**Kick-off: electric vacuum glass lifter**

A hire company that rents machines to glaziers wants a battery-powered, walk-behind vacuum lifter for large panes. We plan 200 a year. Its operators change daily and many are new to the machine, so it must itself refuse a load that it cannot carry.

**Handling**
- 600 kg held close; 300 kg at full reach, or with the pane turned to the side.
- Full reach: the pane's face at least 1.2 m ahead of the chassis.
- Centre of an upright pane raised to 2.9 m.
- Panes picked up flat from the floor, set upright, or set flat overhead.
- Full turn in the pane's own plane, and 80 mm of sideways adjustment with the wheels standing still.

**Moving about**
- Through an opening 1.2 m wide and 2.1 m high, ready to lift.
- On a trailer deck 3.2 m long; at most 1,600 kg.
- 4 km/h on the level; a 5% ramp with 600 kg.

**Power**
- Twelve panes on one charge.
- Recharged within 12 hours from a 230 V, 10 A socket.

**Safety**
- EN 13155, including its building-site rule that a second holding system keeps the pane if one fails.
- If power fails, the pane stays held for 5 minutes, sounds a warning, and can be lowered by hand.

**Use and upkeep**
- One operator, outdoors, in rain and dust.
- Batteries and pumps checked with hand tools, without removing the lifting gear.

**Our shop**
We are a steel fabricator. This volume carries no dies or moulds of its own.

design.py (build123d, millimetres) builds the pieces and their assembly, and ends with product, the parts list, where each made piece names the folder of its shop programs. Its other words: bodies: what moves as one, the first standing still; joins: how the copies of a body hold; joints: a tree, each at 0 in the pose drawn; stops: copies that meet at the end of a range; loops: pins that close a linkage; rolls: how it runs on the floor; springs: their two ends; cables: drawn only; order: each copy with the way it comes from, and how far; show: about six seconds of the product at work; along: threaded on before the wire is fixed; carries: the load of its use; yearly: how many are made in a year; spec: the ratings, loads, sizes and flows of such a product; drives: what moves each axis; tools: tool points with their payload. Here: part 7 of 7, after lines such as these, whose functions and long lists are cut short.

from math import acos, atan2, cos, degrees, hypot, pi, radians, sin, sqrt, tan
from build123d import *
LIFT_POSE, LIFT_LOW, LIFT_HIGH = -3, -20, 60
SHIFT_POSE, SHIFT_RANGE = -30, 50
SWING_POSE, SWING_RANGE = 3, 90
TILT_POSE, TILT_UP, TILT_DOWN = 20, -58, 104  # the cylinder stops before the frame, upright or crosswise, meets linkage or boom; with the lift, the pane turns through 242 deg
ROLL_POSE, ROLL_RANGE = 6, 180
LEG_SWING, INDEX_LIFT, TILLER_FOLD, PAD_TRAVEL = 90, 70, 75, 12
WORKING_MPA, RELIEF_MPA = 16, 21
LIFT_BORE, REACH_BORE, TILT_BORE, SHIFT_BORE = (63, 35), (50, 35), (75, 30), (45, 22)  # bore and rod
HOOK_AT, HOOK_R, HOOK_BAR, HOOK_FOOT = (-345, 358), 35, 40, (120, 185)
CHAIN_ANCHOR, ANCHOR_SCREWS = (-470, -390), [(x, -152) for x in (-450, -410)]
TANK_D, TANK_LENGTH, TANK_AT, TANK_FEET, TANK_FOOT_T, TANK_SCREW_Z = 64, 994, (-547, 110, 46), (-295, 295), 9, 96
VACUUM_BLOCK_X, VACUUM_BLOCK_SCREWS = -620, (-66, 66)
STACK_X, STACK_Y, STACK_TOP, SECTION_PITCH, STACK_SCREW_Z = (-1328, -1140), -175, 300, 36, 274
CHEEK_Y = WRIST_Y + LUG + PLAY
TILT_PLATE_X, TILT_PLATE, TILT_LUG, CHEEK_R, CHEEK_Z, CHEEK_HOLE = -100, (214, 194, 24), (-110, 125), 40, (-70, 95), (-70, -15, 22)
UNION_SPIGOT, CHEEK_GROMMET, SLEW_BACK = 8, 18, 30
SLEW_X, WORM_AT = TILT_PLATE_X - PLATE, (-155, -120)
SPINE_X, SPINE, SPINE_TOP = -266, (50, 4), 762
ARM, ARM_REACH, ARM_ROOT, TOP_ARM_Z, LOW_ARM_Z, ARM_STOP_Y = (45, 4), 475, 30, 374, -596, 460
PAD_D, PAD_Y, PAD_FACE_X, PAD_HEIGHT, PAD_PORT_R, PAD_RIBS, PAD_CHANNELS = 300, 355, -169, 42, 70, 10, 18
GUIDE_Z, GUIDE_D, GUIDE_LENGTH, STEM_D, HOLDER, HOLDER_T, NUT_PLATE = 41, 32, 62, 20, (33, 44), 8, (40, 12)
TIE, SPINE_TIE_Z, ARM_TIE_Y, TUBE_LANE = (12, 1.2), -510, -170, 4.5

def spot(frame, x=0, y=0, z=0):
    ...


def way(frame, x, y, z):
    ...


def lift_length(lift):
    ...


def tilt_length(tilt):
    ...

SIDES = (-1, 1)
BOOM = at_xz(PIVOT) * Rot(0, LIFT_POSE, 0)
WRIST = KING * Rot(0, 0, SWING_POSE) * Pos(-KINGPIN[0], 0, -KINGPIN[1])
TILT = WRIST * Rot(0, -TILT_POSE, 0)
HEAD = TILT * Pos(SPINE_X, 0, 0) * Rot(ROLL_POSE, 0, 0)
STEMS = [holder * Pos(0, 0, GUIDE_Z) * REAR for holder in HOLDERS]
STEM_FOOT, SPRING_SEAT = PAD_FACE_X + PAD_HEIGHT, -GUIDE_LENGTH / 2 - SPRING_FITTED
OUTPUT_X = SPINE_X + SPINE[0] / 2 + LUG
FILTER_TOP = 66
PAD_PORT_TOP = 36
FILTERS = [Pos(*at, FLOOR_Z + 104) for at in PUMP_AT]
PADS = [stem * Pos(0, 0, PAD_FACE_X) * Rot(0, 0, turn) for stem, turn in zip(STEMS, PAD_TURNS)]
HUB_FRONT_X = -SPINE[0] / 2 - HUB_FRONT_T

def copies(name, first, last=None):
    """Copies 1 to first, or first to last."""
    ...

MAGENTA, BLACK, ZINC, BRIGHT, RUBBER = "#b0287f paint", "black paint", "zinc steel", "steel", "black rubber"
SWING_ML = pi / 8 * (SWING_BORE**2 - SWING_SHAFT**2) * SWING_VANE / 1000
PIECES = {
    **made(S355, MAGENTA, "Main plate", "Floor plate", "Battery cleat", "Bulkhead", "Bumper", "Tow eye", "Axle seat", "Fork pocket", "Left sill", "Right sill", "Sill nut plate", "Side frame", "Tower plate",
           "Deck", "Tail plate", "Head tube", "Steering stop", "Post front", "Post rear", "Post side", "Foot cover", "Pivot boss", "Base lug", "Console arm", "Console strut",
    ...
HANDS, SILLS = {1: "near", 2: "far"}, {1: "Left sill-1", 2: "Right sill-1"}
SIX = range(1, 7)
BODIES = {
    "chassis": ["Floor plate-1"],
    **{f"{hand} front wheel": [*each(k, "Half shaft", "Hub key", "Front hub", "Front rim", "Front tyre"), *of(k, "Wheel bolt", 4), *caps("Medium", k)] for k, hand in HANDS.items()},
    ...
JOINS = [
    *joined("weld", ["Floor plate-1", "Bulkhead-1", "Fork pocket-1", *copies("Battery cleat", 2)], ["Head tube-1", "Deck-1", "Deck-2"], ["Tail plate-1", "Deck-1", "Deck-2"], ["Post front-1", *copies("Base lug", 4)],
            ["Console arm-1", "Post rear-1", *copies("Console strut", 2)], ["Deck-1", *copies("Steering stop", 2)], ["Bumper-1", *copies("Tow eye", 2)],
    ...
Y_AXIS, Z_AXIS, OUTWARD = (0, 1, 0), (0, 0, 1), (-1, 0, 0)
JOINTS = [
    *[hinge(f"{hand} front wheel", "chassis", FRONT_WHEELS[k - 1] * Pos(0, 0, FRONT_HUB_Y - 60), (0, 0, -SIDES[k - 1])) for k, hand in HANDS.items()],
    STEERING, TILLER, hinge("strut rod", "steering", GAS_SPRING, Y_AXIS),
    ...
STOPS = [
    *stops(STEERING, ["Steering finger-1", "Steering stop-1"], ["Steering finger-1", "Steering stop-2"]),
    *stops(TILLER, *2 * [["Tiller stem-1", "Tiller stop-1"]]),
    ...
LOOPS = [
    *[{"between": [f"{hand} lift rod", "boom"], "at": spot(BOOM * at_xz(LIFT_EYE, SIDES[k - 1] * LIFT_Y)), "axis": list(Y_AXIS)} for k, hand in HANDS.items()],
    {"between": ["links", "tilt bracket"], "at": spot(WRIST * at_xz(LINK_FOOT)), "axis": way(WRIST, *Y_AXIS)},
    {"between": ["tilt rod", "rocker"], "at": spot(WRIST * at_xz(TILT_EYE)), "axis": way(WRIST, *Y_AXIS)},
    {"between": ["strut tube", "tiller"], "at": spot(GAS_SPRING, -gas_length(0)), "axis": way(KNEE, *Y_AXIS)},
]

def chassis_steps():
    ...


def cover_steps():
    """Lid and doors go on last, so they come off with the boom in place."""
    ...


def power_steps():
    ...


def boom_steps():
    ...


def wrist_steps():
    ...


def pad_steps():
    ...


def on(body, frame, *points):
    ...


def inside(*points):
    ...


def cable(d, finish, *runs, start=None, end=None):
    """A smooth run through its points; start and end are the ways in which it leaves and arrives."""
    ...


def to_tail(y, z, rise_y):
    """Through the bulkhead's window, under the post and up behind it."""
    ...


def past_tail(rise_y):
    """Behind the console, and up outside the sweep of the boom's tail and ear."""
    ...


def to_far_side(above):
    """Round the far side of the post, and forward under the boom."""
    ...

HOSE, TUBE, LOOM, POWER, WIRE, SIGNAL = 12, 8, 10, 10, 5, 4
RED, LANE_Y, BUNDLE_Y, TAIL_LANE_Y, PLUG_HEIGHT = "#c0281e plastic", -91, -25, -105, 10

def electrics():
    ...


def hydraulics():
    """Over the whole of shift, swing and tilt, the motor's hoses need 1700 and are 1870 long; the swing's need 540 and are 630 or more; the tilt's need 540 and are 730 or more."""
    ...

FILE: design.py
def vacuum():
    for k, s in enumerate(SIDES):
        y, tank_y, tank_z = 4.5 * s, s * TANK_AT[1], TANK_AT[2]
        near = [*past_tail(-80), *on("boom", BOOM, (95, tank_y, -25), (30, tank_y, tank_z - 5), (TANK_AT[0] + TANK_LENGTH / 2, tank_y, tank_z))]
        far = [*inside((1462, 85, 800)), *to_far_side(0), *on("boom", BOOM, (-140, tank_y + 30, -5), (-175, tank_y + 16, tank_z - 28))]
        yield cable(TUBE, RUBBER, on("chassis", FILTERS[k], (0, 0, FILTER_TOP)), to_tail(100 * s, 345, (-48, 46)[k]), (near, far)[k], start=Z_AXIS)
        short = [(-650, -87, tank_z + 22), (-650, -67.5, 105), (-650, -67.5, 235), (-650, -34, 280)]
        looped = [(-170, 87, tank_z + 22), (-170, 67.5, 105), (-145, 67.5, 215), (-10, 50, 256), (40, 25, 306), (-60, 0, 348), (-210, 0, 305), (HOOK_AT[0], 0, 265), (VACUUM_BLOCK_X + 55, 0, 265)]
        yield cable(TUBE, (RUBBER, RED)[k], on("boom", BOOM, *(short, looped)[k]), start=way(BOOM, 0, -s, 0.4), end=way(BOOM, *(Y_AXIS, OUTWARD)[k]))
        yield cable(TUBE, RUBBER, on("boom", BOOM, (VACUUM_BLOCK_X - 55, 12 * s, 290), (-735 + y, -55, 268), (-730 + y, LANE_Y, 170), (-640, LANE_Y - 5 + y, 105), (CHAIN_ANCHOR[0], -125 + 2 * y, 102)),
                    start=way(BOOM, -1, 0, 0), end=way(BOOM, 1, 0, 0))
        yield cable(TUBE, RUBBER, on("inner boom", BOOM, (-1015 + y, -110, STACK_TOP), (-1075, -78 + y, 350), (-1250, -72 + y, 335)), on("shift frame", WRIST, (490, -72 + y, 243)),
                    on("wrist", WRIST, (340, -85 + y, 215), (231, -85 + y, 250), (149, -88 + y, 192), (67, -100 + y, 104), (49, -100 + y, -24), (15, -110 + y, -130)),
                    on("tilt bracket", TILT, (CHEEK_HOLE[0] - 10, -130, -80 + y), *[(CHEEK_HOLE[0], -CHEEK_Y + v, CHEEK_HOLE[1] + y) for v in (-25, 8)], (-72, -20, -8 + y), (SLEW_X + UNION_SPIGOT, 0, y)),
                    start=way(BOOM, 0, 0, 1), end=way(TILT, -1, 0, 0))
        yield cable(TUBE, RUBBER, on("pad frame", HEAD, (OUTPUT_X - 6 - SPINE_X, 0, y), (HUB_FRONT_X, 0, y)))
    # Each half of the manifold feeds the top and the low pad of its own side and, by a tube that crosses over, the middle pad of the other side:
    # pads 1, 4 and 5 hang on the near circuit, 2, 3 and 6 on the far one, so that either triangle of pads surrounds the pane's centre.
    spine_lane, arm_lane, low = -SPINE[0] / 2 - TUBE_LANE, -ARM[0] / 2 - TUBE_LANE, LOW_ARM_Z + TUBE_LANE
    tails = {-1: [(spine_lane, -16, -560), (arm_lane - 2, -70, low), *[(arm_lane, ARM_TIE_Y + y, low) for y in (30, 0, -25)], (-48, -238, -578)],
             1: [(-34, 14, -548), (-44, 70, -556), (-62, 182, -480)]}
    for s, finish in zip(SIDES, (RUBBER, RED)):
        runs = [[(-43, 10 * s, 30), (-50, 20 * s, 200), (-48, 45 * s, 345), (-45, 125 * s, 392), (-62, 215 * s, 372)],
                [(HUB_FRONT_X - 20, -16 * s, -8 * s), (-80, 20 * s, -8 * s), (-66, 130 * s, 18), (-62, 240 * s, 18)],
                [(-43, 10 * s, -30), (-48, 15 * s, -190), *[(spine_lane, TUBE_LANE * s, SPINE_TIE_Z + z) for z in (150, 30, 0, -15)], *tails[s]]]
        for row, run in enumerate(runs):
            n = 2 * row + SIDES.index(s)
            yield cable(TUBE, finish, on("pad frame", HEAD, *run), on(f"pad {n + 1}", PADS[n], (0, PAD_PORT_R + 15, PAD_PORT_TOP + 45), (0, PAD_PORT_R, PAD_PORT_TOP)),
                        start=way(HEAD, -1, 0, 0) if row == 1 else None, end=way(HEAD, -1, 0, 0))


def thrust(bore, rod=0):
    """N at the working pressure, less 5% for the seals; with a rod, on the pulling side."""
    return 0.95 * WORKING_MPA * pi / 4 * (bore**2 - rod**2)


def lever(length, angle):
    """A cylinder's lever arm in m."""
    return (length(angle + 0.5) - length(angle - 0.5)) / radians(1) / 1000


def hydraulic(joint, fixed, moving, rated, speed, peak=None):
    return {"joint": joint, "by": [fixed, moving], "rated": round(rated, -2), "peak": round(peak or rated * RELIEF_MPA / WORKING_MPA, -2), "speed": speed, "brake": True}


def working(seconds, roll=0, lift=0, telescope=0, shift=0, swing=0, rotation=0):
    return {"move": {"roll": roll, "lift": lift - LIFT_POSE, "telescope": telescope, "side shift": shift - SHIFT_POSE, "swing": swing - SWING_POSE,
                     "tilt": lift - TILT_POSE, "rotation": rotation - ROLL_POSE}, "seconds": seconds}


def setting(joint, value, seconds):
    return {"move": {f"{hand} {joint}": value for hand in HANDS.values()}, "seconds": seconds}


def legs(angle):
    return [setting("index pin", INDEX_LIFT, 0.2), setting("leg", angle, 0.5), setting("index pin", 0, 0.2)]


product = {
    "name": "Electric vacuum glass lifter",
    "yearly": 200,
    "pieces": PIECES,
    "bodies": BODIES,
    "joins": JOINS,
    "joints": JOINTS,
    "stops": STOPS,
    "loops": LOOPS,
    "springs": [{"copy": f"Pad spring-{k}", "from": [f"pad {k}", spot(STEMS[k - 1], z=SPRING_SEAT)], "to": ["pad frame", spot(STEMS[k - 1], z=-GUIDE_LENGTH / 2)]} for k in SIX],
    "rolls": {"along": [-1, 0, 0], "wheels": [[f"{hand} {end} wheel", f"{end.title()} tyre-{k}"] for end in ("front", "rear") for k, hand in HANDS.items()]},
    "drives": [
        *[{"joint": f"{hand} front wheel", "by": ["Transaxle-1", f"Half shaft-{k}"], "rated": 74, "peak": 190, "speed": 424, "brake": True} for k, hand in HANDS.items()],
        # The speed knob sets the flow valve, from a twentieth of these six speeds up to all of them.
        # The cylinders' load-holding valves and the worm stand as brakes. The swing, whose vane leaks, has a spring-applied brake of its own.
        hydraulic("lift", "Lift barrel-1", "Lift rod-1", 2 * thrust(LIFT_BORE[0]) * lever(lift_length, LIFT_HIGH), 3),
        hydraulic("telescope", "Reach barrel-1", "Reach rod-1", thrust(*REACH_BORE), 55),
        hydraulic("side shift", "Shift barrel-1", "Shift piston rod-1", thrust(*SHIFT_BORE), 20),
        hydraulic("swing", "Swing shaft-1", "Swing housing-1", 0.92 * WORKING_MPA * SWING_ML / pi, 5),
        hydraulic("tilt", "Tilt barrel-1", "Tilt rod-1", thrust(*TILT_BORE) * lever(tilt_length, 90), 7),
        hydraulic("rotation", "Slew housing-1", "Slew output-1", 800, 9, peak=1100),
    ],
    "tools": [{"on": "Front hub plate-1", "at": spot(HEAD, x=PAD_FACE_X), "payload_kg": 600}],
    # Rails. Battery, 24 V from two 12 V 120 Ah in series, 200 A fuse, isolator in the minus lead. Drive rail, 24 V 150 A behind the contactor, whose coil hangs on RUN:
    # key switch, stop button and, with the key on radio, the receiver's stop contact. The valve board has four fuses: valve coils and RUN 10 A, each vacuum pump 5 A,
    # and alarm, grip button and limiter 5 A; the last three stay live when RUN drops. A 9 V battery feeds the alarm when all else is dead.
    # Traction motor, 50 A rated and 150 A peak, and its 1 A brake: traction controller, two 35 mm2 leads and a twin lead; tiller head: tiller loom.
    # It travels only while the tiller is held between 10 and 65 deg; let go, or pressed right down, it brakes.
    # Pump motor, 110 A: start relay on the power unit, two 35 mm2 leads. Its relay and the lift and telescope coils, 1.3 A each: valve board, base loom.
    # Flow valve, 1 A: a lead from the base plug, and one from the speed knob. Side shift, swing, tilt and rotation coils, 0.9 A each: valve board, nose loom through the energy chain.
    # Vacuum pumps, 2.5 A each: valve board, a twin lead each. Grip and release coils, 0.3 A each, and vacuum switches: valve board, boom loom.
    # Stop button, key switch, function switches, grip and release buttons, alarm and gauge: console loom. Radio receiver: its own loom; it has no hold on the vacuum.
    # Three pressure sensors, boom sensor, two leg switches, two pin switches and the swing's centre switch: load limiter, a lead each.
    # The limiter works out the load moment from the pressure under each lift piston, less the rod side's, and from the boom's angle and length and the floor's slope.
    # With the boom level, the 2 kN on the rear wheels between trip and tipping are 2.5 MPa (boom out) to 3.3 MPa (in); sensors and seal friction blur 0.5 MPa of that.
    # It judges each pane as if the boom stood level, where it reaches furthest: over 660 kg, with less than 2 kN left there, or with the head aside and a leg not pinned out,
    # it sounds the alarm and cuts lift up, boom out, tilt and swing. So a pane that is too heavy is refused where it stands. Boom in is always free; lift down has an output
    # of its own, which drops only while the boom is both above level and extended with less than 2 kN left. The head swings only while both legs are out and pinned.
    # Without current, the knobs on the two lift cylinders let the boom down.
    # Mains, 230 V 2 A: fused inlet, three-core lead to the charger, earth lead to its own screw in the frame. Charger: the 20 A tap fuse; valve board: the 30 A one.
    # Vacuum: each pump runs from its own tank's switch, from -80 to -85 kPa. The valves stay where they were put; they let go only while RUN is live and both release buttons
    # are held. After a grip, either circuit above -70 kPa or without supply sounds the alarm and cuts lift up and boom out.
    # No valve lies between a danger switch and its three pads, so one pad that does not seal is enough for that; the other circuit keeps its grip.
    # At -80 kPa the six pads hold 14.4 kN in shear; either circuit alone holds 600 kg, and 300 kg twice over, which is the load for building sites under EN 13155.
    "cables": [*electrics(), *hydraulics(), *vacuum()],
    "order": [*chassis_steps(), *power_steps(), *boom_steps(), *wrist_steps(), *pad_steps(), *cover_steps()],
    "show": [
        {"move": {**working(0, roll=300)["move"], "tiller": 60}, "seconds": 0.9},
        *legs(LEG_SWING),
        working(1.3, roll=300, lift=32, telescope=500),
        working(0.9, roll=300, lift=32, telescope=500, rotation=90, shift=40),
        working(0.8, roll=300, lift=32, telescope=500, rotation=90, shift=40, swing=45),
        {"move": {name: 0 for name in [*working(0)["move"], "tiller"]}, "seconds": 1.3},
        *legs(0),
    ],
    "carries": [{"on": copies("Pad disc", 6), "newtons": 5900}],
    "spec": {
        "grams": 1400000,
        "volts": 24, "watts": 3300,
        "work": [{"drive": "near lift rod", "by": "fluid", "out": "lift", "travel": LIFT_HIGH - LIFT_LOW, "newtons": 14000000, "rated": round(2 * thrust(LIFT_BORE[0]))}],
        "flows": [{"of": "air", "bar": 0.85, "in": spot(PADS[0], 0, PAD_PORT_R, 7), "out": spot(PADS[0], 0, PAD_PORT_R, PAD_PORT_TOP - 2), "bore": 5}],
    },
}
